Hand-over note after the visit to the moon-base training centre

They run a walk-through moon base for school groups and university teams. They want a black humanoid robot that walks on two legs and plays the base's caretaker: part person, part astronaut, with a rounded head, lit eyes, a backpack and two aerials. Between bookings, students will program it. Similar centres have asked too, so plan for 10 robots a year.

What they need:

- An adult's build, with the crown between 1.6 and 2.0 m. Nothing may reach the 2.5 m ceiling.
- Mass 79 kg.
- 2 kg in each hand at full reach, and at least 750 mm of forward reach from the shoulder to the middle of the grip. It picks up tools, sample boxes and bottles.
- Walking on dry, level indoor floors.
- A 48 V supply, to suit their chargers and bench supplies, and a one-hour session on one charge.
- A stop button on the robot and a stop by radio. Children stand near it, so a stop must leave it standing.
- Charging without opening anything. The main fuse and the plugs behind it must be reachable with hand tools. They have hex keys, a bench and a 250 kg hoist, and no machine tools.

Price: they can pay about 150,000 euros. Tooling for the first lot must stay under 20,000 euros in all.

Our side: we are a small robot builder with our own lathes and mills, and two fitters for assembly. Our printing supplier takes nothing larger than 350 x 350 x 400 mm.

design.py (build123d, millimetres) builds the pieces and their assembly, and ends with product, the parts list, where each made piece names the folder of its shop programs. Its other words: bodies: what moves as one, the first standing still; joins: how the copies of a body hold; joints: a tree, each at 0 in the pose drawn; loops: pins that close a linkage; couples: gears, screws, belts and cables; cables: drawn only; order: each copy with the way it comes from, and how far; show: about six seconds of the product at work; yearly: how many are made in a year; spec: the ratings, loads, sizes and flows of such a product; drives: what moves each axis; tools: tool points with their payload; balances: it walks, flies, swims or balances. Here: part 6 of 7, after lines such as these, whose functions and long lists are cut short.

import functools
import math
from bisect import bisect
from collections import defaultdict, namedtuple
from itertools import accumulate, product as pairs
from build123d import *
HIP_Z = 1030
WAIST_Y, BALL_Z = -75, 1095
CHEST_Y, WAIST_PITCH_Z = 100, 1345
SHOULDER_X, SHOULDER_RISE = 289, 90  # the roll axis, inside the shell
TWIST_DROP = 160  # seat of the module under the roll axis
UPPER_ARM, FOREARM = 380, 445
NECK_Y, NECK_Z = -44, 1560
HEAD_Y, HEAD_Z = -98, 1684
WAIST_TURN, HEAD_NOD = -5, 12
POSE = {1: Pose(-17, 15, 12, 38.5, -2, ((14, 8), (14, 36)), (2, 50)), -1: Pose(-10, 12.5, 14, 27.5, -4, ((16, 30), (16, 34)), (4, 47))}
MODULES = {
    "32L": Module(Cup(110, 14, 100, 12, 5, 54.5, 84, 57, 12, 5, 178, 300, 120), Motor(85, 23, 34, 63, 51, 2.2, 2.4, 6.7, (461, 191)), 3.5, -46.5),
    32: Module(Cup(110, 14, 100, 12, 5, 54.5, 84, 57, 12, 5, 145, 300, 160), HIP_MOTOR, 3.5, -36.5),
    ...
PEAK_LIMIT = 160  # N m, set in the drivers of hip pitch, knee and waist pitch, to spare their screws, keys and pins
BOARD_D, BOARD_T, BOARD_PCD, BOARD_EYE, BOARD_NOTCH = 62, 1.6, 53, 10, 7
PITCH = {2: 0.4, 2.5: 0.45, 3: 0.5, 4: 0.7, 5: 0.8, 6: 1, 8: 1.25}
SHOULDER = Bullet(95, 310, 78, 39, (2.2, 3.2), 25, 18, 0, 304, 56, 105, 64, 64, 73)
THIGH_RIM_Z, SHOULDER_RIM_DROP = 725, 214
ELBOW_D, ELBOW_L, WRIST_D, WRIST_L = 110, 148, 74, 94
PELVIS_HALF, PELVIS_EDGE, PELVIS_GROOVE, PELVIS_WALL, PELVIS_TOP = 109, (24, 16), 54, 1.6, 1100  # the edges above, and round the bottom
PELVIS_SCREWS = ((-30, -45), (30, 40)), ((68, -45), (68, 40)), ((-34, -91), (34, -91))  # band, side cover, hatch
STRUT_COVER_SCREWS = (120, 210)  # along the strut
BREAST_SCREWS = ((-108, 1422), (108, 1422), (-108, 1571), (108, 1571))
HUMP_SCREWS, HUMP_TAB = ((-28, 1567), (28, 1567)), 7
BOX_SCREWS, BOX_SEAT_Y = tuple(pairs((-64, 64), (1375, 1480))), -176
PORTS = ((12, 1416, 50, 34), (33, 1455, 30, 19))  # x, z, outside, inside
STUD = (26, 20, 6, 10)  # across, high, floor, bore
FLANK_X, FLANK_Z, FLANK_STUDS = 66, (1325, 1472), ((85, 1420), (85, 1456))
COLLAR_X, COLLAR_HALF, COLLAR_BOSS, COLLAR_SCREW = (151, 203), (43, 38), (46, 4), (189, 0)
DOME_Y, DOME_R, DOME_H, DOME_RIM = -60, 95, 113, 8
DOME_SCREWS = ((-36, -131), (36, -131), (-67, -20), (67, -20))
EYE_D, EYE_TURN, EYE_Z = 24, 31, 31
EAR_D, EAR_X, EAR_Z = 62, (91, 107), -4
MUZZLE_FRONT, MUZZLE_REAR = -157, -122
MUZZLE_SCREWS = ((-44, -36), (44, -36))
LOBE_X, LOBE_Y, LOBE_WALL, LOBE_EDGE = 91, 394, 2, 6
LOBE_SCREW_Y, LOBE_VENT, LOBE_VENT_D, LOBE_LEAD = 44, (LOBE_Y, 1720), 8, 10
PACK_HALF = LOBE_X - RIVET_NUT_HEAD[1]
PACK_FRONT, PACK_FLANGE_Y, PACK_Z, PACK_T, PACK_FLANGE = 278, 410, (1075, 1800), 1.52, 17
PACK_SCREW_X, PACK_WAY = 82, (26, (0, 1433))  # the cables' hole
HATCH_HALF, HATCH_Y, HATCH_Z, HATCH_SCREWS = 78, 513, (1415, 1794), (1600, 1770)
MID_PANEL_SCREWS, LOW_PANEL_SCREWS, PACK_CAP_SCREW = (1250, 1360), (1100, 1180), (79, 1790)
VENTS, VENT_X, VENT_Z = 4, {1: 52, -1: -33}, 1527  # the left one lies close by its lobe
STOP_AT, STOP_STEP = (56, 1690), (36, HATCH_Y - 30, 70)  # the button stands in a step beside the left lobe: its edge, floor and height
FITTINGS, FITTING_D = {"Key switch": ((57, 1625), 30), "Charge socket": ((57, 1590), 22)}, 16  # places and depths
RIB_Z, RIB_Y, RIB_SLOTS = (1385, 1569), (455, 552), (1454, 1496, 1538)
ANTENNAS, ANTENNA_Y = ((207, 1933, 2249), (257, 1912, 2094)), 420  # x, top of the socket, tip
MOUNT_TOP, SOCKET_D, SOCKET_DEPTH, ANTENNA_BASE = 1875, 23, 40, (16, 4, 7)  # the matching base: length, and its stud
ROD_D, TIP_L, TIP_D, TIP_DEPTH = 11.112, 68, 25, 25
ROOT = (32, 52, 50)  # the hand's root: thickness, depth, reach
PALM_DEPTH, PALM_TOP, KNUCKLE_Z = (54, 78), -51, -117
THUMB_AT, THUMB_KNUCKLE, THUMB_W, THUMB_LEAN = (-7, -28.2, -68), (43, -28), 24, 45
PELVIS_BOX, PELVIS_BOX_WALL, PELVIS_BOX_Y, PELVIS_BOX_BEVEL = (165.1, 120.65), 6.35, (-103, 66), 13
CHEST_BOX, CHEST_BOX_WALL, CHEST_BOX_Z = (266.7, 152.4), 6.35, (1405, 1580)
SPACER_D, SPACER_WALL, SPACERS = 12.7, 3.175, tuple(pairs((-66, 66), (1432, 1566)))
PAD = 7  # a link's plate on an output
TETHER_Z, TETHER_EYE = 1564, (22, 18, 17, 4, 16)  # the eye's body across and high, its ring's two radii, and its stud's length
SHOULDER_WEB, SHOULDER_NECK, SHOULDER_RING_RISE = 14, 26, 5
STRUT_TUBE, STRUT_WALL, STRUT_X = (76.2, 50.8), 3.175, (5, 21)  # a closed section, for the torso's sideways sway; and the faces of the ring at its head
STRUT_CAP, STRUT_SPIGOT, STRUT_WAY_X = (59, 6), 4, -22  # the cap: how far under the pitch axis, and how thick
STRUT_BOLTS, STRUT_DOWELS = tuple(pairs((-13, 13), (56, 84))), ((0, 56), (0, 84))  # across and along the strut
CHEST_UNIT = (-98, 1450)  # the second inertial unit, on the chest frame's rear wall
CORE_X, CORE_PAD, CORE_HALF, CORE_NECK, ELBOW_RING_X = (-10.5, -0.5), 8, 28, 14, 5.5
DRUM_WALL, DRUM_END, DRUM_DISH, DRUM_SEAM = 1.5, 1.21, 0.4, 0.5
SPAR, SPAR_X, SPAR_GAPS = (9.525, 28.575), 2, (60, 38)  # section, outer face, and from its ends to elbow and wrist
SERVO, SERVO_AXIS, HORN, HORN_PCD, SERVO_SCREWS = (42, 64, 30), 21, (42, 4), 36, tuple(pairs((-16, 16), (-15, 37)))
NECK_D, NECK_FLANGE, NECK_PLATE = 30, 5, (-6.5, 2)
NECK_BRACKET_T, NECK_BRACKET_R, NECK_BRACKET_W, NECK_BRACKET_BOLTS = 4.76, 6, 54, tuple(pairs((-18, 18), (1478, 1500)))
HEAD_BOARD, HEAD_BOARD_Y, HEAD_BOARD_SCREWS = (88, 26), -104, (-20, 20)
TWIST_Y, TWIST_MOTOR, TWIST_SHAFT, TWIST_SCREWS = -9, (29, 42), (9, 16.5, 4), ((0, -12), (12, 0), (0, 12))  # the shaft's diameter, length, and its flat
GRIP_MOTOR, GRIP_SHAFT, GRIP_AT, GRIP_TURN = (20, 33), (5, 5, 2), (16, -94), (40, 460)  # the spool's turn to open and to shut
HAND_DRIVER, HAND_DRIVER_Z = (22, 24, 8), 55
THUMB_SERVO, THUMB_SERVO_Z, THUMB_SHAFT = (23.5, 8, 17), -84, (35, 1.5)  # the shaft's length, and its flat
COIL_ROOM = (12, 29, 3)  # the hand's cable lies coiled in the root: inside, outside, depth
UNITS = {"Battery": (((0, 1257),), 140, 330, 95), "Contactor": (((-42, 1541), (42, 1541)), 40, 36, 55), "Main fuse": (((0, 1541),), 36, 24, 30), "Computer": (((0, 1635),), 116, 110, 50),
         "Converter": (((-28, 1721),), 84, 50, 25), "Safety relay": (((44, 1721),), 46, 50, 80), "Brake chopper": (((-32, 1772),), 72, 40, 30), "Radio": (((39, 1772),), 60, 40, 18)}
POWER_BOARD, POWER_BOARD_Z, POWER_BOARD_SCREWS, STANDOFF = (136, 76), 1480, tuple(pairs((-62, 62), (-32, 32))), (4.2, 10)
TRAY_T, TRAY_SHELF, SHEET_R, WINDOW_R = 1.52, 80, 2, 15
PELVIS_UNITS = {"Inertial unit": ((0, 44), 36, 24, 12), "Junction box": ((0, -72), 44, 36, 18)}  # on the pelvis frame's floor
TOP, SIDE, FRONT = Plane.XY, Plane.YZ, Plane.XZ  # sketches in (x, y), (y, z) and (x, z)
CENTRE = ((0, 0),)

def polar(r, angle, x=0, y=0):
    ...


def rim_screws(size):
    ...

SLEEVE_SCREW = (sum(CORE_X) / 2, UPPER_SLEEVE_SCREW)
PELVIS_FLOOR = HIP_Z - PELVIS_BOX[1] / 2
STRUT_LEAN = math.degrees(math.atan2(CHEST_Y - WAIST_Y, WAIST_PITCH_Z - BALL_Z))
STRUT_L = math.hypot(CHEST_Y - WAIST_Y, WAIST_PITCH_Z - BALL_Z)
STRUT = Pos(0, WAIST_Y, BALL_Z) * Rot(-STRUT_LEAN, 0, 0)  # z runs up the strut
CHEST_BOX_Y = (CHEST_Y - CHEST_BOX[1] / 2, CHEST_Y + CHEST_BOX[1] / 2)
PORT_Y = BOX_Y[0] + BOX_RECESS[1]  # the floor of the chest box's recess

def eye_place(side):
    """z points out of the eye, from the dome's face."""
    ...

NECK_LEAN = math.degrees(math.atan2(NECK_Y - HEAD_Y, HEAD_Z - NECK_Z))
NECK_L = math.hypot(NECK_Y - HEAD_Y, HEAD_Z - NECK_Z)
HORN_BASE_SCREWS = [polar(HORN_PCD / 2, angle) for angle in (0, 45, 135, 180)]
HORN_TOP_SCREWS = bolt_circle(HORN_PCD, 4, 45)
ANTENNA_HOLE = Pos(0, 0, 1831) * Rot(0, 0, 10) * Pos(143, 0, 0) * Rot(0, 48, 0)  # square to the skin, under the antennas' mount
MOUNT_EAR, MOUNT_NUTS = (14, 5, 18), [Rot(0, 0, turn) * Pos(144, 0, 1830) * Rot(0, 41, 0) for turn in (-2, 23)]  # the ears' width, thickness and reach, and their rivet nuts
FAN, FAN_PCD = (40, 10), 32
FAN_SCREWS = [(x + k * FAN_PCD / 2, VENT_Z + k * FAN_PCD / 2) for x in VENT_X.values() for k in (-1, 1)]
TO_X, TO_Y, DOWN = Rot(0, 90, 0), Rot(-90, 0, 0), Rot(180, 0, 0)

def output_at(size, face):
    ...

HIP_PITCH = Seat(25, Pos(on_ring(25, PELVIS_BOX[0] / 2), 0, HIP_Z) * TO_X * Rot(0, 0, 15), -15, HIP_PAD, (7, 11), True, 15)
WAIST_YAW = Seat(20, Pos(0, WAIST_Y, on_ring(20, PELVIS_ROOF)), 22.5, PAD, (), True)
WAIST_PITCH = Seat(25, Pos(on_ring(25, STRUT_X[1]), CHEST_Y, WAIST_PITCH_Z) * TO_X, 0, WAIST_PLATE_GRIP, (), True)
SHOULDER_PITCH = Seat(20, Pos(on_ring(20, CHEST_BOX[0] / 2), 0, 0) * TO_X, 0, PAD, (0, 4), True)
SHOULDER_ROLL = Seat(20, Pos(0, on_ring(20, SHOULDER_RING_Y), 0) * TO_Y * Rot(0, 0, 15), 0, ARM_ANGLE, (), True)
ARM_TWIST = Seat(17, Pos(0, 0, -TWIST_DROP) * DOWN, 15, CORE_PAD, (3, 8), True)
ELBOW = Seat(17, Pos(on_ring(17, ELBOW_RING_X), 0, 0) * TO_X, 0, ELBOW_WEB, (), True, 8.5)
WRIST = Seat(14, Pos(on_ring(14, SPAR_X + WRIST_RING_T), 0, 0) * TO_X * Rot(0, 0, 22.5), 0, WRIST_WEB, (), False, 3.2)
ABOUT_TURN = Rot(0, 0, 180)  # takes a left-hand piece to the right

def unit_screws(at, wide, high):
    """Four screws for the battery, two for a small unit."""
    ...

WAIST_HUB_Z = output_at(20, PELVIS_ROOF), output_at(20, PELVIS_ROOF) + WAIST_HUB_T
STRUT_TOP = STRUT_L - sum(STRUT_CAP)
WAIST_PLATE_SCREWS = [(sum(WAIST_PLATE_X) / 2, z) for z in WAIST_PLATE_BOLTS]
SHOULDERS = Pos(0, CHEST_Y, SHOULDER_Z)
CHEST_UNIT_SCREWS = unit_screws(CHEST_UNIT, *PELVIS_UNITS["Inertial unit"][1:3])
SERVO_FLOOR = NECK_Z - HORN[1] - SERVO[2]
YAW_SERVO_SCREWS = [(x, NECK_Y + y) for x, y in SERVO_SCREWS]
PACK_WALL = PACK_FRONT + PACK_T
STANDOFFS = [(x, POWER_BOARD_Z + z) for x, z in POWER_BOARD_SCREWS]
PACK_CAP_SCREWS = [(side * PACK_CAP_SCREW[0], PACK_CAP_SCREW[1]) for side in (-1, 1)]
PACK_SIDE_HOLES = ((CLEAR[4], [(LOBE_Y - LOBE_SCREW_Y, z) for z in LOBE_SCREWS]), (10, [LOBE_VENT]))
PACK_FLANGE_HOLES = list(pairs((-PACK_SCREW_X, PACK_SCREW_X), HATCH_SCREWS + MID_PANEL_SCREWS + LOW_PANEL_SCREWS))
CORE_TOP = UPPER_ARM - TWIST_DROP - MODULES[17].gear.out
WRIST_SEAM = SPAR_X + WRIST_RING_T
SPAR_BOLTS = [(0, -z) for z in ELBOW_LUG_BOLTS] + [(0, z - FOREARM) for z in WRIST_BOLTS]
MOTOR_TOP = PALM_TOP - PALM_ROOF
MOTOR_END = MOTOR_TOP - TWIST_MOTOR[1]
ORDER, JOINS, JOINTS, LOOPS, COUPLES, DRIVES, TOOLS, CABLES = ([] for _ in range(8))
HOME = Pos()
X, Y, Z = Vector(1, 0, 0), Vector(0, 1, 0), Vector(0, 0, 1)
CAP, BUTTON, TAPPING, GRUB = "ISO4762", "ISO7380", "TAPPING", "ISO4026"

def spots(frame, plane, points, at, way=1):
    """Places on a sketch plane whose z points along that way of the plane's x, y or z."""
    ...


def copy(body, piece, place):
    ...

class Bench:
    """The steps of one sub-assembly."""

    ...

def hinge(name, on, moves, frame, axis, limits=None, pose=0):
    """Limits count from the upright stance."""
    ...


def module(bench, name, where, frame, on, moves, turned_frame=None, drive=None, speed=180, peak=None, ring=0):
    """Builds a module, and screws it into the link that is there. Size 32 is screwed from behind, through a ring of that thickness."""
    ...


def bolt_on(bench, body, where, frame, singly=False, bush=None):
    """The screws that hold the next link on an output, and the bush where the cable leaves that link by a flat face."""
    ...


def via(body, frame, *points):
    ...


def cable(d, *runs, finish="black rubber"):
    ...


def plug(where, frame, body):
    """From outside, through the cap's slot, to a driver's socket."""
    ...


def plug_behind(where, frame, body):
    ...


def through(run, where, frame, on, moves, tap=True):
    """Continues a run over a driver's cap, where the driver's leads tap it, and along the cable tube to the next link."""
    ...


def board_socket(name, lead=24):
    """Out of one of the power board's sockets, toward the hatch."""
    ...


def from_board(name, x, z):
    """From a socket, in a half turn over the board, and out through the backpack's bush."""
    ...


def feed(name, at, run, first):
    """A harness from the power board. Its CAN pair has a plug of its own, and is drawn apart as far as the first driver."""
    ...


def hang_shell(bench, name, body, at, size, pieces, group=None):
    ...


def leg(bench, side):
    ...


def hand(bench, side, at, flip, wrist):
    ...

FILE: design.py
def arm(bench, side):
    name, pose, flip = NAMES[side], POSE[side], Rot(0, 0, 90 - 90 * side)
    yoke, shoulder, upper, fore, wrist = (f"{name} {part}" for part in ("shoulder yoke", "shoulder", "upper arm", "forearm", "wrist"))
    pitched = TORSO * SHOULDERS * Rot(-pose.pitch, 0, 0)
    socket = pitched * Pos(side * SHOULDER_X, 0, SHOULDER_RISE)
    rolled = socket * Rot(0, -side * pose.roll, 0)
    twisted = rolled * Rot(0, 0, -side * pose.twist)
    elbow = twisted * Pos(0, 0, -UPPER_ARM)
    bent_arm = elbow * Rot(-pose.elbow, 0, 0)
    cuff = bent_arm * Pos(0, 0, -FOREARM)
    held = cuff * Rot(-pose.wrist, 0, 0)
    hinge(f"{name} shoulder pitch", "chest", yoke, pitched * Pos(side * COLLAR_X[0], 0, 0), -X, (-40, 130), pose.pitch)
    hinge(f"{name} shoulder roll", yoke, shoulder, socket, -side * Y, (0, 80), pose.roll)
    hinge(f"{name} arm twist", shoulder, upper, rolled * Pos(0, 0, -TWIST_DROP), -side * Z, (-80, 80), pose.twist)
    hinge(f"{name} elbow", upper, fore, elbow, -X, (0, 120), pose.elbow)
    hinge(f"{name} wrist pitch", fore, wrist, cuff, -X, (-60, 60), pose.wrist)
    chest, pitched, socket, rolled, twisted, bent_arm, cuff = (frame * flip for frame in (TORSO * SHOULDERS, pitched, socket, rolled, twisted, bent_arm, cuff))
    rim, joint = rolled * Pos(0, 0, -SHOULDER_RIM_DROP), elbow * flip

    module(bench, f"{name} shoulder pitch", SHOULDER_PITCH, chest, "chest", yoke, pitched)
    bench.put(yoke, "Shoulder yoke", pitched, X, 20)
    bolt_on(bench, yoke, SHOULDER_PITCH, pitched)
    module(bench, f"{name} shoulder roll", SHOULDER_ROLL, socket, yoke, shoulder, rolled)
    bolt_on(bench, shoulder, SHOULDER_ROLL, rolled, bush=bench.put(shoulder, "Arm bracket", rolled, Y, 20))
    module(bench, f"{name} arm twist", ARM_TWIST, rolled, shoulder, upper, twisted)
    core = Bench(upper)
    plate = core.put(upper, "Arm core", joint)
    core.put(upper, f"Upper sleeve {name}", elbow, Z, 175)
    for way in (-1, 1):
        core.screw(upper, CAP, 3, 10, spots(joint, FRONT, [SLEEVE_SCREW], way * (CORE_HALF + 4.1), way))
    bench.take(core, twisted, -Z, 20)
    bolt_on(bench, upper, ARM_TWIST, twisted, singly=True)
    hang_shell(bench, name, shoulder, rim, SHOULDER, "Shoulder")
    bench.put(shoulder, "Shoulder rim", rim, -Z, 225)
    bench.screw(shoulder, TAPPING, 2.9, 13, spots(rim, TOP, rim_screws(SHOULDER), -4, -1))
    for half in (pitched, pitched * DOWN):
        bench.put(yoke, "Shoulder collar", half, -Y, 40)
        bench.screw(yoke, CAP, 3, 8, spots(half, FRONT, [COLLAR_SCREW], -SHOULDER_WEB / 2 - 3, -1))
    module(bench, f"{name} elbow", ELBOW, joint, upper, fore, bent_arm)
    bench.put(upper, "Elbow cover", joint * Pos(-DRUM_SEAM / 2, 0, 0) * Rot(0, -90, 0), Z, 75, press=plate)

    limb = Bench(fore)
    limb.put(fore, "Forearm spar", bent_arm)
    ring = limb.put(fore, "Wrist ring", cuff, X, 10)
    limb.screw(fore, CAP, 5, 16, spots(bent_arm, SIDE, SPAR_BOLTS[2:], SPAR_X - SPAR[0], -1))
    limb.put(fore, "Hand driver", spots(cuff, SIDE, [(0, HAND_DRIVER_Z)], WRIST_SEAM), Z, 10, glue=ring)
    limb.put(fore, "Forearm sleeve", bent_arm, Z, 365)
    crank = limb.put(fore, "Elbow crank", bent_arm, Z, 70)
    limb.screw(fore, CAP, 5, 20, spots(bent_arm, SIDE, SPAR_BOLTS[:2], SPAR_X - SPAR[0], -1))
    module(limb, f"{name} wrist pitch", WRIST, cuff, fore, wrist, held * flip, speed=240)
    limb.put(fore, "Wrist cover", cuff * Pos(WRIST_SEAM, 0, 0) * Rot(0, -90, 0), Z, 60, press=ring)
    drum = limb.put(wrist, "Wrist drum" if side > 0 else "Mirrored wrist drum", held * flip, X, 60)
    bolt_on(limb, wrist, WRIST, held * flip, bush=drum)
    limb.put(wrist, "Wrist cap", spots(held * flip, SIDE, CENTRE, WRIST_L / 2 - DRUM_END), Z, 5, glue=drum)
    bench.take(limb, bent_arm, X, 85)
    bolt_on(bench, fore, ELBOW, bent_arm, bush=crank)
    bench.put(fore, "Elbow cover", bent_arm * Pos(DRUM_SEAM / 2, 0, 0) * TO_X, Z, 75, press=crank)
    palm = hand(bench, side, held, flip, wrist)

    back = output_at(20, CHEST_BOX[0] / 2) + PAD
    run = feed(f"{name} arm", (side * 7.5, 1433), via("chest", TORSO, (side * 20, 200, 1500)) + via("chest", chest, (38, side * 44, -4)), plug_behind(SHOULDER_PITCH, chest, "chest"))
    run = through(run, SHOULDER_PITCH, chest, "chest", yoke) + via(yoke, pitched, (back + 10, -2, 2), *((SHOULDER_X - x, y, SHOULDER_RISE - z) for x, y, z in ((58, -3, 42), (46, -16, 34), (38, -46, 30), (27, -64, 22))))
    run = through(run, SHOULDER_ROLL, socket, yoke, shoulder) + via(shoulder, rolled, (0, 56, -4), (0, 60, -18), (0, 57, -50), (0, 46, -66), (0, 32, -69))
    cable(5, through(run, ARM_TWIST, rolled, shoulder, upper), via(upper, joint, (-4, 0, CORE_TOP - 26), (-16, 0, 140), (-16, 0, 58), (-26, 14, 42), (-50, 40, 10)), plug(ELBOW, joint, upper))
    cable(4, through(plug(ELBOW, joint, upper)[1:], ELBOW, joint, upper, fore, False), via(fore, bent_arm, (50, -8, -10), (44, -19, -32), (30, -19, -38), (19, -17.5, -49), (8, -18, -66), (-6, -19, -84), (-14, -13, -104), (-14, -1, -121), (-14, 0, -135)),
          via(fore, cuff, (-15, 0, 90), (-16, 0, 70), (-16, 0, 46), (-17, 0, 36), (-23, 0, 33), (-31, 0, 33.2), (-38, 0, 33.2), (-42.5, 0, 28), (-42.5, 0, 14)))
    beside = via(fore, cuff, (WRIST_SEAM + 4, -HAND_DRIVER[0] / 2, HAND_DRIVER_Z), (6, -17.5, HAND_DRIVER_Z), (-10, -17.5, HAND_DRIVER_Z))
    cable(3, via(fore, cuff, (-16, 0, 70), (-15, -10, 60)), beside[::-1])
    run = beside + via(fore, cuff, (-16, -7, 46), (-17, -4, 36), (-23, -4, 33), (-38, -4, 33), (-43.5, -3.5, 27), (-43.8, -2, 12))
    coil = [(*polar(13 - k * 0.4, -45 * k, 0, TWIST_Y), COIL_ROOM[2] / 2 - ROOT[2]) for k in range(13)]  # a turn and a half, which winds up or lets out as the hand twists
    handed = lambda body, *points: via(body, held, *((side * x, y, z) for x, y, z in points))
    cable(2.5, through(run, WRIST, cuff, fore, wrist, False), handed(wrist, (44, 0, -6), (44, 0, -24), (37, 0, -30), (28, 0, -34), (27, -2, -42), (21, TWIST_Y + 6, -48), (15.5, TWIST_Y + 5, coil[0][2]), *coil[:7]),
          handed(palm, *coil[7:], (-10, -3, PALM_TOP - 2), (-10, 7, PALM_TOP - 3.5), (-8, 12, MOTOR_TOP - 2), (-2, GRIP_AT[0], GRIP_AT[1] + GRIP_MOTOR[1])))
    cable(1.5, handed(palm, (-8, 12, MOTOR_TOP - 2), (-11.5, 6.5, MOTOR_TOP - 8), (-11.5, 6, MOTOR_END + 12), (-9.5, 2, MOTOR_END + 5)))
    cable(1.5, handed(palm, (-11.5, 6, MOTOR_END + 12), (-11.8, 4.5, MOTOR_END + 2), (-11.8, -2, MOTOR_END - 1.5), (-11.8, -14, MOTOR_END - 1.4), (-12, -18.5, MOTOR_END - 0.8), (-11.8, -22, MOTOR_END + 2), (-9, THUMB_AT[1] + THUMB_SERVO[1] / 2, MOTOR_END + 5)))


def pelvis(bench):
    bench.put("pelvis", "Pelvis frame", HOME)
    floor = PELVIS_FLOOR + PELVIS_BOX_WALL
    for unit, (at, wide, long, _) in PELVIS_UNITS.items():
        bench.put("pelvis", unit, Pos(*at, floor), math.copysign(1, at[1]) * Y, 70)
        bench.screw("pelvis", BUTTON, 4, 8, spots(HOME, TOP, unit_screws(at, wide, long), PELVIS_FLOOR + 4, -1))
    for side, name in NAMES.items():
        hinge(f"{name} hip pitch", "pelvis", f"{name} hip yoke", Pos(side * PELVIS_HALF, 0, HIP_Z), -X, (-20, 90))
        module(bench, f"{name} hip pitch", HIP_PITCH, Rot(0, 0, 90 - 90 * side), "pelvis", f"{name} hip yoke", speed=140, peak=PEAK_LIMIT)
        bench.put("pelvis", f"Pelvis cover {name}", HOME, side * X, 65)
        bench.screw("pelvis", BUTTON, 4, 10, spots(HOME, TOP, [(side * x, y) for x, y in PELVIS_SCREWS[1]], PELVIS_FLOOR - PELVIS_WALL, -1))
    (_, y), (_, hub) = (unit[0] for unit in PELVIS_UNITS.values())
    cable(3, via("pelvis", HOME, (0, y, floor + 10), (0, y - 14, floor + 20), (0, hub + 24, floor + 26), (0, hub, floor + 16)))


def waist(bench):
    strut = TORSO * STRUT
    hinge("waist yaw", "pelvis", "strut", Pos(0, WAIST_Y, BALL_Z), Z, (-30, 30), WAIST_TURN)
    hinge("waist pitch", "strut", "chest", TORSO * Pos(0, CHEST_Y, WAIST_PITCH_Z), X, (-5, 25))
    module(bench, "waist yaw", WAIST_YAW, HOME, "pelvis", "strut", TORSO, speed=90)
    hub = bench.put("strut", "Waist hub", TORSO, Z, 20)
    bench.put("strut", "Cable bush", spots(TORSO, TOP, [(0, WAIST_Y)], WAIST_HUB_Z[1]), Z, 5, glue=hub)
    bolt_on(bench, "strut", WAIST_YAW, TORSO)
    welded, (wide, deep), screws = Bench("strut"), (size / 2 for size in STRUT_TUBE), [(0, z) for z in STRUT_COVER_SCREWS]
    beam = welded.put("strut", "Strut", strut)
    ring = welded.put("strut", "Strut head", strut, Z, 10, weld=beam)
    welded.put("strut", "Cable bush", spots(strut, TOP, [(STRUT_WAY_X, 0)], STRUT_TOP + STRUT_CAP[1]), Z, 5, glue=ring)
    bench.take(welded, strut, Z, 80)
    for way in (1, -1):
        bench.put("strut", "Dowel 8x12", spots(strut, SIDE, STRUT_DOWELS, way * (wide - 12), way), Z, 14, press=hub)
        bench.screw("strut", CAP, 5, 12, spots(strut, SIDE, STRUT_BOLTS, way * wide, way))
    module(bench, "waist pitch", WAIST_PITCH, TORSO, "strut", "chest", speed=90, peak=PEAK_LIMIT)
    bench.put("strut", "Strut cover", strut, -Y, 110)
    bench.screw("strut", BUTTON, 3, 6, spots(strut, SIDE, screws, wide + 3))
    bench.put("strut", "Strut lid", strut, Vector(0, *polar(1, STRUT_LEAN)), 40)
    bench.screw("strut", BUTTON, 3, 6, spots(strut, FRONT, screws, deep + 3))
    bench.put("chest", "Waist plate", TORSO, X, 20)
    bolt_on(bench, "chest", WAIST_PITCH, TORSO)
    bench.put("chest", "Chest frame", TORSO, Z, 60)
    for y, way in zip(CHEST_BOX_Y, (-1, 1)):
        bench.screw("chest", CAP, 5, 16, spots(TORSO, FRONT, WAIST_PLATE_SCREWS, y, way))
    for piece, way, points in (("Pelvis band", Y, PELVIS_SCREWS[0]), ("Pelvis hatch", -Y, PELVIS_SCREWS[2])):  # last, when the junction box is plugged up
        bench.put("pelvis", piece, HOME, way, 200)
        bench.screw("pelvis", BUTTON, 4, 10, spots(HOME, TOP, points, PELVIS_FLOOR - PELVIS_WALL, -1))
    bench.put("chest", "Tether eye", spots(TORSO, FRONT, [(0, TETHER_Z)], CHEST_BOX_Y[1])[0] * ABOUT_TURN, Z, 20)
    bench.put("chest", "Nut M8", spots(TORSO, FRONT, [(0, TETHER_Z)], CHEST_BOX_Y[1] - CHEST_BOX_WALL, -1), Z, 12)
    inner = CHEST_BOX_Y[1] - CHEST_BOX_WALL
    bench.put("chest", "Inertial unit", spots(TORSO, FRONT, [CHEST_UNIT], inner, -1), Z, 20)
    bench.screw("chest", BUTTON, 4, 12, spots(TORSO, FRONT, CHEST_UNIT_SCREWS, CHEST_BOX_Y[1]))
    cable(3, via("chest", TORSO, (CHEST_UNIT[0], inner - 10, CHEST_UNIT[1]), (CHEST_UNIT[0], inner - 22, CHEST_UNIT[1]), (-72, 138, 1434), (-44, 140, 1410)))
    tap = via("strut", TORSO, (-60, CHEST_Y + 22, 1354)) + plug_behind(WAIST_PITCH, TORSO, "strut")
    run = feed("trunk", (0, 1428), via("chest", TORSO, (-10, 170, 1436), (-44, 140, 1410), (-58, CHEST_Y + 30, 1372)), tap)
    cable(8, run,
          via("strut", strut, (-58, 0, STRUT_L - 14), (-50, 0, STRUT_L - 42), (-34, 0, STRUT_L - 49), (STRUT_WAY_X, 0, STRUT_TOP + 8), (STRUT_WAY_X, 0, STRUT_TOP - 6), (-8, -2, 150), (0, -7, 70), (0, -15, 48), (0, -19.6, 35)),
          via("strut", TORSO, *((0, WAIST_Y, z) for z in (WAIST_HUB_Z[1] + 2, WAIST_HUB_Z[1] - 5, 1030))),
          via("pelvis", HOME, (0, WAIST_Y, 1012), (0, PELVIS_UNITS["Junction box"][0][1], PELVIS_FLOOR + PELVIS_BOX_WALL + 14)))
    cable(5, run[-1:], tap)  # taps the trunk's 48 V and CAN
    cable(5, via("pelvis", HOME, (-8, PELVIS_UNITS["Junction box"][0][1], PELVIS_FLOOR + PELVIS_BOX_WALL + 14), (-4, WAIST_Y + 12, 1012)), plug_behind(WAIST_YAW, HOME, "pelvis"))


def chest(bench):
    neck = TORSO * Pos(0, NECK_Y, NECK_Z)
    hinge("neck yaw", "chest", "neck", neck, Z, (-60, 60))
    collar = Bench("neck")
    collar.put("chest", "Neck bracket", TORSO)
    collar.step(servo := [copy("chest", "Servo", neck), copy("neck", "Servo horn", neck)], HOME, Z, 10)
    collar.screw("chest", CAP, 2.5, 8, spots(TORSO, TOP, YAW_SERVO_SCREWS, SERVO_FLOOR - NECK_BRACKET_T, -1))
    collar.put("neck", "Neck post", neck, Z, 10)
    collar.screw("neck", CAP, 2.5, 8, spots(neck, TOP, HORN_BASE_SCREWS, NECK_FLANGE))
    bench.take(collar, TORSO, -Y, 20)
    bench.screw("chest", BUTTON, 4, 10, spots(TORSO, FRONT, NECK_BRACKET_BOLTS, CHEST_BOX_Y[0] - NECK_BRACKET_T, -1))
    DRIVES.append({"joint": "neck yaw", "by": servo, "rated": 2, "peak": 5, "speed": 180, "brake": False})
    for side in NAMES:
        face = CHEST_BOX[0] / 2 + 3
        bench.put("chest", "Flank cover", TORSO * Pos(0, CHEST_Y, 0) * Rot(0, 0, 90 - 90 * side), X, 75)
        bench.put("chest", "Flank stud", spots(TORSO, SIDE, FLANK_STUDS, side * face, side), Z, 10)
        bench.screw("chest", CAP, 5, 16, spots(TORSO, SIDE, FLANK_STUDS, side * (face + STUD[2]), side))


def breast(bench):
    box, front = Bench("chest box"), Bench("breast")
    shell = box.put("chest", "Chest box", TORSO)
    for piece, sensor, (x, z, _, _) in zip(("Camera ring", "Sensor ring"), ("Camera", "Range sensor"), PORTS):
        ring = box.put("chest", piece, spots(TORSO, FRONT, [(x, z)], PORT_Y, -1), Z, 15, glue=shell)
        box.put("chest", sensor, spots(TORSO, FRONT, [(x, z)], PORT_Y, -1), Z, 35, glue=ring)
        cable(3, via("chest", TORSO, (x, PORT_Y + 24, z), (x * 0.8, -160, (z + 1432) / 2), (10, -60, 1440), (x / 3, 30, 1446), (x / 3, 176, 1446), (x / 8, PACK_FRONT - 6, 1439), (x / 8, PACK_WALL + 26, 1439), (x, PACK_WALL + 66, 1560), (x / 4, PACK_WALL + 48, 1635)))
    front.put("chest", "Breast shell", TORSO)
    front.take(box, TORSO, -Y, 70)
    front.screw("chest", TAPPING, 2.9, 13, spots(TORSO, FRONT, BOX_SCREWS, BOX_SEAT_Y + 4))
    bench.take(front, TORSO, -Y, 170)
    bench.screw("chest", TAPPING, 4.2, 19, spots(TORSO, FRONT, BREAST_SCREWS, CHEST_BOX_Y[0] + CHEST_BOX_WALL))


def head(bench):
    at, group, dome = TORSO * Pos(0, HEAD_Y, HEAD_Z) * Rot(HEAD_NOD, 0, 0), Bench("head"), Bench("dome")
    hinge("neck pitch", "neck", "head", at, X, (-20, 25), HEAD_NOD)
    bench.put("chest", "Hump shell", TORSO, Z, 240)
    bench.screw("chest", BUTTON, 4, 12, spots(TORSO, FRONT, HUMP_SCREWS, CHEST_BOX_Y[1] + HUMP_TAB))
    frame, horn = group.put("head", "Head frame", at), at * Plane((NECK_PLATE[1], 0, 0), (0, 0, -1), (-1, 0, 0)).location
    group.step(servo := [copy("head", "Servo", horn), copy("neck", "Servo horn", horn)], at, Z, 45)
    group.screw("head", CAP, 2.5, 8, spots(horn, TOP, SERVO_SCREWS, -HORN[1] - SERVO[2] - 4, -1))
    board = at * Pos(0, HEAD_BOARD_Y, EYE_Z) * Rot(90, 0, 0)
    group.put("head", "Head board", board, Z, 10)
    group.screw("head", TAPPING, 2.9, 9.5, spots(board, TOP, [(x, 0) for x in HEAD_BOARD_SCREWS], BOARD_T))
    group.put("head", "Speaker", spots(at, FRONT, [(0, -37)], MUZZLE_REAR, -1), Z, 10, glue=frame)
    group.put("head", "Microphone", spots(at, FRONT, [(24, -26)], MUZZLE_REAR, -1), Z, 10, glue=frame)
    bench.take(group, at, Z, 60)
    bench.screw("neck", CAP, 2.5, 12, spots(at, SIDE, HORN_TOP_SCREWS, NECK_PLATE[0], -1))
    DRIVES.append({"joint": "neck pitch", "by": servo, "rated": 2, "peak": 5, "speed": 180, "brake": False})
    shell = dome.put("head", "Dome", at)
    for side in NAMES:
        dome.put("head", "Eye", at * eye_place(side), Z, 10, glue=shell)
    bench.take(dome, at, Z, 50)
    bench.screw("head", TAPPING, 2.9, 9.5, spots(at, TOP, DOME_SCREWS, DOME_RIM - 3, -1), singly=True)
    bench.put("head", "Muzzle", at, -Y, 40)
    bench.screw("head", TAPPING, 2.9, 9.5, spots(at, FRONT, MUZZLE_SCREWS, MUZZLE_REAR + 3))
    for side in NAMES:
        bench.put("head", "Ear", spots(at, SIDE, [(0, EAR_Z)], side * EAR_X[0], side), Z, 20, glue=frame)
    neck = TORSO * Pos(0, NECK_Y, NECK_Z)
    to_servo, (x, z) = via("chest", TORSO, (-10, 176, 1500), (-2, 60, 1548), (-2, 24, 1550), (-2, NECK_Y + SERVO[1] - SERVO_AXIS, 1545)), UNITS["Safety relay"][0][0]
    cable(2, from_board("neck CAN", -2.5, 1440), to_servo)
    cable(3, via("chest", TORSO, (x, PACK_WALL + UNITS["Safety relay"][3] - 3, z), (x, PACK_FLANGE_Y - 18, z), (24, PACK_FLANGE_Y - 10, 1580), (4, 340, 1446), (3, PACK_WALL + 24, 1441), (3, PACK_FRONT - 6, 1441)), to_servo)
    for x, start, end in ((9, via("chest", neck, (9, SERVO[1] - SERVO_AXIS, -10), (9, 50, 4)), ((14, -20, -28), (18, -56, -18), (20, -54, -4), (20, SERVO_AXIS - SERVO[1], 0))),
                          (6, from_board("head", -6, 1439) + via("chest", TORSO, (-14, 176, 1500), (4, 60, 1551), (5, 8, NECK_Z + 4)), ((10, -20, -28), (12, -58, -18), (0, -80, 6), (0, HEAD_BOARD_Y + 1, EYE_Z - 6)))):
        cable(3, start, via("neck", neck, (x - 0.5, 14, 16), (x - 0.5, -8, 20)), via("neck", neck * Rot(NECK_LEAN, 0, 0), (x, 0, 40), (x, 0, 70), (x, 0, NECK_L - 45), (x, -1, NECK_L - 34)), via("head", at, *end))
    for x, z in ((0, -24), (24, -26)):
        cable(1.5, via("head", at, (4, HEAD_BOARD_Y + 1, EYE_Z - 8), (2, -100, -8), (0, -112, -18), (0, MUZZLE_REAR - 1, -18), (x, MUZZLE_REAR - 3, z)))

def backpack(bench):
    pack, hatch, mast, plain = Bench("backpack"), Bench("hatch"), Bench("left lobe"), Bench("right lobe")
    frame = pack.put("chest", "Pack frame", TORSO)
    pack.put("chest", "Standoff", spots(TORSO, FRONT, STANDOFFS, PACK_FRONT), -Z, 15, press=frame)
    pack.put("chest", "Clinch nut", spots(TORSO, FRONT, PACK_FLANGE_HOLES, PACK_FLANGE_Y - PACK_T, -1), Z, 5, press=frame)
    pack.put("chest", "Pack bush", spots(TORSO, FRONT, [PACK_WAY[1]], PACK_FRONT, -1), Z, 5, glue=frame)
    shell = mast.put("chest", "Antenna lobe", TORSO * Pos(LOBE_X, LOBE_Y, 0))
    nuts = [TORSO * Pos(LOBE_X, LOBE_Y, 0) * place for place in MOUNT_NUTS]
    for at in nuts:
        mast.put("chest", "Rivet nut", at, Z, 15, crimp=shell)
    mount = mast.put("chest", "Antenna mount", TORSO, Z, 100)
    mast.screw("chest", BUTTON, 4, 16, [at * Pos(0, 0, MOUNT_EAR[1]) for at in nuts], singly=True)
    for piece, (x, top, tip) in zip(("Long antenna", "Short antenna"), ANTENNAS):
        mast.put("chest", "Antenna base", TORSO * Pos(x, ANTENNA_Y, top - SOCKET_DEPTH), Z, 45, glue=mount)
        stem = mast.put("chest", piece, TORSO * Pos(x, ANTENNA_Y, top - SOCKET_DEPTH + ANTENNA_BASE[0]), Z, 30)
        mast.put("chest", "Antenna tip", TORSO * Pos(x, ANTENNA_Y, tip - TIP_L), Z, 30, glue=stem)
        cable(2.5, via("chest", TORSO, (44, PACK_WALL + 16, 1772), (66, LOBE_Y - 22, 1756), (LOBE_X - 10, *LOBE_VENT), (LOBE_X + 10, *LOBE_VENT)),
              via("chest", TORSO * Pos(LOBE_X, LOBE_Y, 0) * ANTENNA_HOLE, (0, 0, -30), (0, 0, -10), (0, 0, 3)), via("chest", TORSO, ((x + 232) / 2, ANTENNA_Y, 1856), (x, ANTENNA_Y, 1868), (x, ANTENNA_Y, top - SOCKET_DEPTH)))
    for side, group, lobe in ((1, mast, shell), (-1, plain, plain.put("chest", "Lobe", TORSO * Pos(-LOBE_X, LOBE_Y, 0) * ABOUT_TURN))):
        group.put("chest", "Rivet nut", spots(TORSO, SIDE, PACK_SIDE_HOLES[0][1], side * LOBE_X, -side), Z, 15, crimp=lobe)
        pack.take(group, TORSO, side * X, 20)
        pack.screw("chest", BUTTON, 4, 12, spots(TORSO, SIDE, PACK_SIDE_HOLES[0][1], side * (PACK_HALF - PACK_T), -side))
    pack.put("chest", "Battery tray", TORSO, Y, 140)
    for unit, (places, wide, high, _) in UNITS.items():
        pack.put("chest", unit, spots(TORSO, FRONT, places, PACK_WALL + TRAY_T * (unit == "Battery")), Z, 135)
        pack.screw("chest", BUTTON, 4, 8, spots(TORSO, FRONT, [p for at in places for p in unit_screws(at, wide, high)], PACK_FRONT, -1))
    board = spots(TORSO, FRONT, [(0, POWER_BOARD_Z)], PACK_FRONT + STANDOFF[1])[0]
    pack.put("chest", "Power board", board, Z, 125)
    pack.screw("chest", CAP, 3, 6, spots(board, TOP, POWER_BOARD_SCREWS, BOARD_T))
    pack.put("chest", "Pack cap", TORSO, Z, 90)
    pack.screw("chest", TAPPING, 2.9, 9.5, spots(TORSO, FRONT, PACK_CAP_SCREWS, PACK_FRONT, -1))
    bench.put("chest", "Pack spacer", spots(TORSO, FRONT, SPACERS, CHEST_BOX_Y[1]), Z, 10)
    bench.take(pack, TORSO, Y, 150)
    bench.screw("chest", CAP, 6, 110, spots(TORSO, FRONT, SPACERS, PACK_WALL))
    lid = hatch.put("chest", "Pack hatch", TORSO)
    for side in NAMES:
        hatch.put("chest", "Fan", spots(TORSO, FRONT, [(VENT_X[side], VENT_Z)], HATCH_Y - 10, -1), Z, 20)
        hatch.put("chest", "Pack rib", TORSO * Pos(HATCH_HALF if side > 0 else 1 - LOBE_X, 0, RIB_SLOTS[1]), side * X, 10, glue=lid)
        cable(2, via("chest", TORSO, (VENT_X[side], HATCH_Y - 18, VENT_Z - 20), (40 + side * 8, 420, 1486), *board_socket(f"{NAMES[side]} fan")[::-1]))
    hatch.screw("chest", TAPPING, 2.9, 16, spots(TORSO, FRONT, FAN_SCREWS, HATCH_Y - 10 - FAN[1], -1))
    for piece, at, y in (("Stop button", STOP_AT, STOP_STEP[1]), *((name, at, HATCH_Y) for name, (at, _) in FITTINGS.items())):
        hatch.put("chest", piece, spots(TORSO, FRONT, [at], y), Z, 80)
        hatch.put("chest", f"{piece} nut", spots(TORSO, FRONT, [at], y), -Z, 50)
    for piece, heights in (("Pack floor", LOW_PANEL_SCREWS), ("Pack middle", MID_PANEL_SCREWS), (hatch, HATCH_SCREWS)):  # their screws take a key 250 long, between the lobes
        if piece is hatch:
            bench.take(hatch, TORSO, Y, 200)
        else:
            bench.put("chest", piece, TORSO, Y, 200)
        bench.screw("chest", BUTTON, 3, 6, spots(TORSO, FRONT, list(pairs((-PACK_SCREW_X, PACK_SCREW_X), heights)), PACK_FLANGE_Y + 3))

    def socket(unit, k=0):
        (x, z), deep = UNITS[unit][0][k], UNITS[unit][3]
        return (x, PACK_WALL + deep - 3, z), (x, PACK_FLANGE_Y - 18, z)

    def bus(name):
        return board_socket(name, PACK_FLANGE_Y - PACK_FRONT - 30)

    stop = [(STOP_AT[0], STOP_STEP[1] - y, STOP_AT[1]) for y in (47, 60)]
    for d, start, end in ((8, socket("Battery"), socket("Main fuse")), (6, socket("Main fuse"), socket("Contactor")), (6, socket("Contactor"), socket("Contactor", 1)), (6, socket("Contactor", 1), bus("plus")),
                          (8, socket("Battery"), bus("minus")), (3, socket("Safety relay"), bus("precharge")), (4, bus("chopper"), socket("Brake chopper")), (4, socket("Main fuse"), socket("Converter")),
                          (4, socket("Converter"), bus("converter")), (3, socket("Converter"), socket("Computer")), (3, socket("Computer"), bus("CAN")), (3, socket("Computer"), bus("sound")),
                          (3, socket("Computer"), socket("Radio")), (3, socket("Radio"), socket("Safety relay")), (3, socket("Converter"), socket("Safety relay")), (3, stop, socket("Safety relay")),
                          (3, socket("Safety relay"), socket("Contactor")), (3, socket("Safety relay"), socket("Contactor", 1)), (3, socket("Safety relay"), socket("Computer")),
                          *((4, [(x, HATCH_Y - deep - y, z) for y in (0, 17)], socket("Battery")) for (x, z), deep in FITTINGS.values())):
        cable(d, via("chest", TORSO, *start, ((start[1][0] + end[1][0]) / 2, PACK_FLANGE_Y - 7, (start[1][2] + end[1][2]) / 2), *end[::-1]))


NAMES = {1: "left", -1: "right"}
TORSO = Pos(0, WAIST_Y, 0) * Rot(0, 0, WAIST_TURN) * Pos(0, -WAIST_Y, 0)
STAND = Bench("robot")
pelvis(STAND)
for SIDE_OF in NAMES:
    leg(STAND, SIDE_OF)
waist(STAND)
chest(STAND)
for SIDE_OF in NAMES:
    arm(STAND, SIDE_OF)
breast(STAND)
head(STAND)
backpack(STAND)


# ---------------------------------------------------------------- The pieces
BLACK, GREY, DARK = "#131315 paint", "#8b999e paint", "#33383b paint"
AL, HARD_AL, SHEET_AL = "aluminium 6061-T6", "aluminium 7075-T6", "aluminium 5052-H32"
SIZED = lambda *names: [f"{name} {size}" for name in names for size in MODULES]
MADE = (
    ("PA12", BLACK, ["Thigh shell", "Thigh panel", "Shoulder shell", "Shoulder panel", "Upper sleeve left", "Upper sleeve right", "Forearm sleeve", "Calf cover", "Shin sleeve", "Shin lid", "Foot cover",
                     "Pelvis band", "Pelvis hatch", "Pelvis cover left", "Pelvis cover right", "Strut cover", "Strut lid", "Breast shell", "Hump shell", "Chest box", "Flank cover", "Dome", "Ear", "Head frame", "Neck post",
                     "Pack hatch", "Pack rib", "Pack middle", "Pack floor", "Pack cap", "Antenna mount", "Antenna tip", "Palm left", "Palm right", "Palm lid left", "Palm lid right", "Finger base", "Finger tip", "Thumb base"]),
    ("PA12", GREY, ["Thigh rim front", "Thigh rim rear", "Shoulder rim", "Muzzle"]),
    ("PA12", DARK, ["Thigh lug", "Shoulder collar", "Knee cover", "Shin fork cover", "Toe cap", "Heel spur", "Hip collar", "Ankle cap"]),
    ("PA12", "#2a2a2c plastic", ["Driver cap", "Cable bush", "Pack bush"]),
    ("PP", "#131315 plastic", ["Lobe", "Antenna lobe"]),
    ("acetal (POM)", "#131315 plastic", ["Knee spacer"]),
    ("acrylic", "white plastic", ["Eye"]),
    ("rubber", "black rubber", ["Sole", "Finger pad"]),
    ("FR4", "green plastic", ["Driver board", "Power board", "Head board"]),
    (AL, "aluminium", [*SIZED("Motor can", "Cable tube"), "Pilot 25", "Pilot 20", "Pilot 17", "Pilot 14", "Rotor shaft 32L", "Rotor shaft 32", "Bearing plate", "Rotor hub 25", "Rotor hub 20", "Rotor hub 17", "Ankle can", "Shin tube", "Shin head", "Arm bracket", "Knee head", "Foot ring", "Gusset",
                       "Mirrored gusset", "Foot bridge", "Ankle spacer", "Pelvis frame", "Wrist ring", "Elbow crank", "Lug ring", "Camera ring", "Sensor ring", "Flank stud"]),
    (AL, "black anodised aluminium", ["Chest frame", "Pack spacer", "Waist plate", "Strut", "Strut head"]),
    (AL, DARK, ["Elbow cover", "Wrist cover", "Wrist drum", "Mirrored wrist drum", "Knee block left", "Knee block right"]),
    (HARD_AL, DARK, ["Ankle cross"]),
    (HARD_AL, "black anodised aluminium", ["Hip yoke", "Shoulder yoke", "Inner cheek", "Outer cheek", "Shin cheek", "Sole plate"]),
    (HARD_AL, "aluminium", ["Waist hub", "Arm core", "Forearm spar", "Rotor hub 14", "Spool", "Thigh bracket", "Thigh rod", "Knee rod", "Bell crank", "Ankle hub", "Slider", "Ankle rod", "Ankle lever",
                            "Long antenna", "Short antenna", "Gear case", "Output flange", "Outer clamp", "Inner clamp", "Cup washer"]),
    (SHEET_AL, "black paint", ["Pack frame"]),
    (SHEET_AL, DARK, ["Wrist cap"]),
    (SHEET_AL, "aluminium", ["Neck bracket", "Battery tray"]),
    ("alloy steel 42CrMo4", "steel", ["Crank", "Knee lever"]),
    ("case-hardening steel 16MnCr5", "steel", ["Knee shaft"]),
)
PIECES = {name: {"folder": name.lower().replace(" ", "_"), "material": material, "finish": finish} for material, finish, names in MADE for name in names}
SHAPES = {name: globals()["make_" + entry["folder"]] for name, entry in PIECES.items()}


def threads(d, points, start, end):
    return [{"male": False, "d": d, "pitch": PITCH[d], "from": [round(x, 3), round(y, 3), start], "to": [round(x, 3), round(y, 3), end]} for x, y in points]


def buy(name, sold_as, grams, finish, material, make, *sizes, tapped_holes=()):
    PIECES[name] = {"bought": sold_as, "finish": finish, "material": material, "grams": grams, **({"threads": list(tapped_holes)} if tapped_holes else {})}
    SHAPES[name] = functools.partial(make, *sizes)
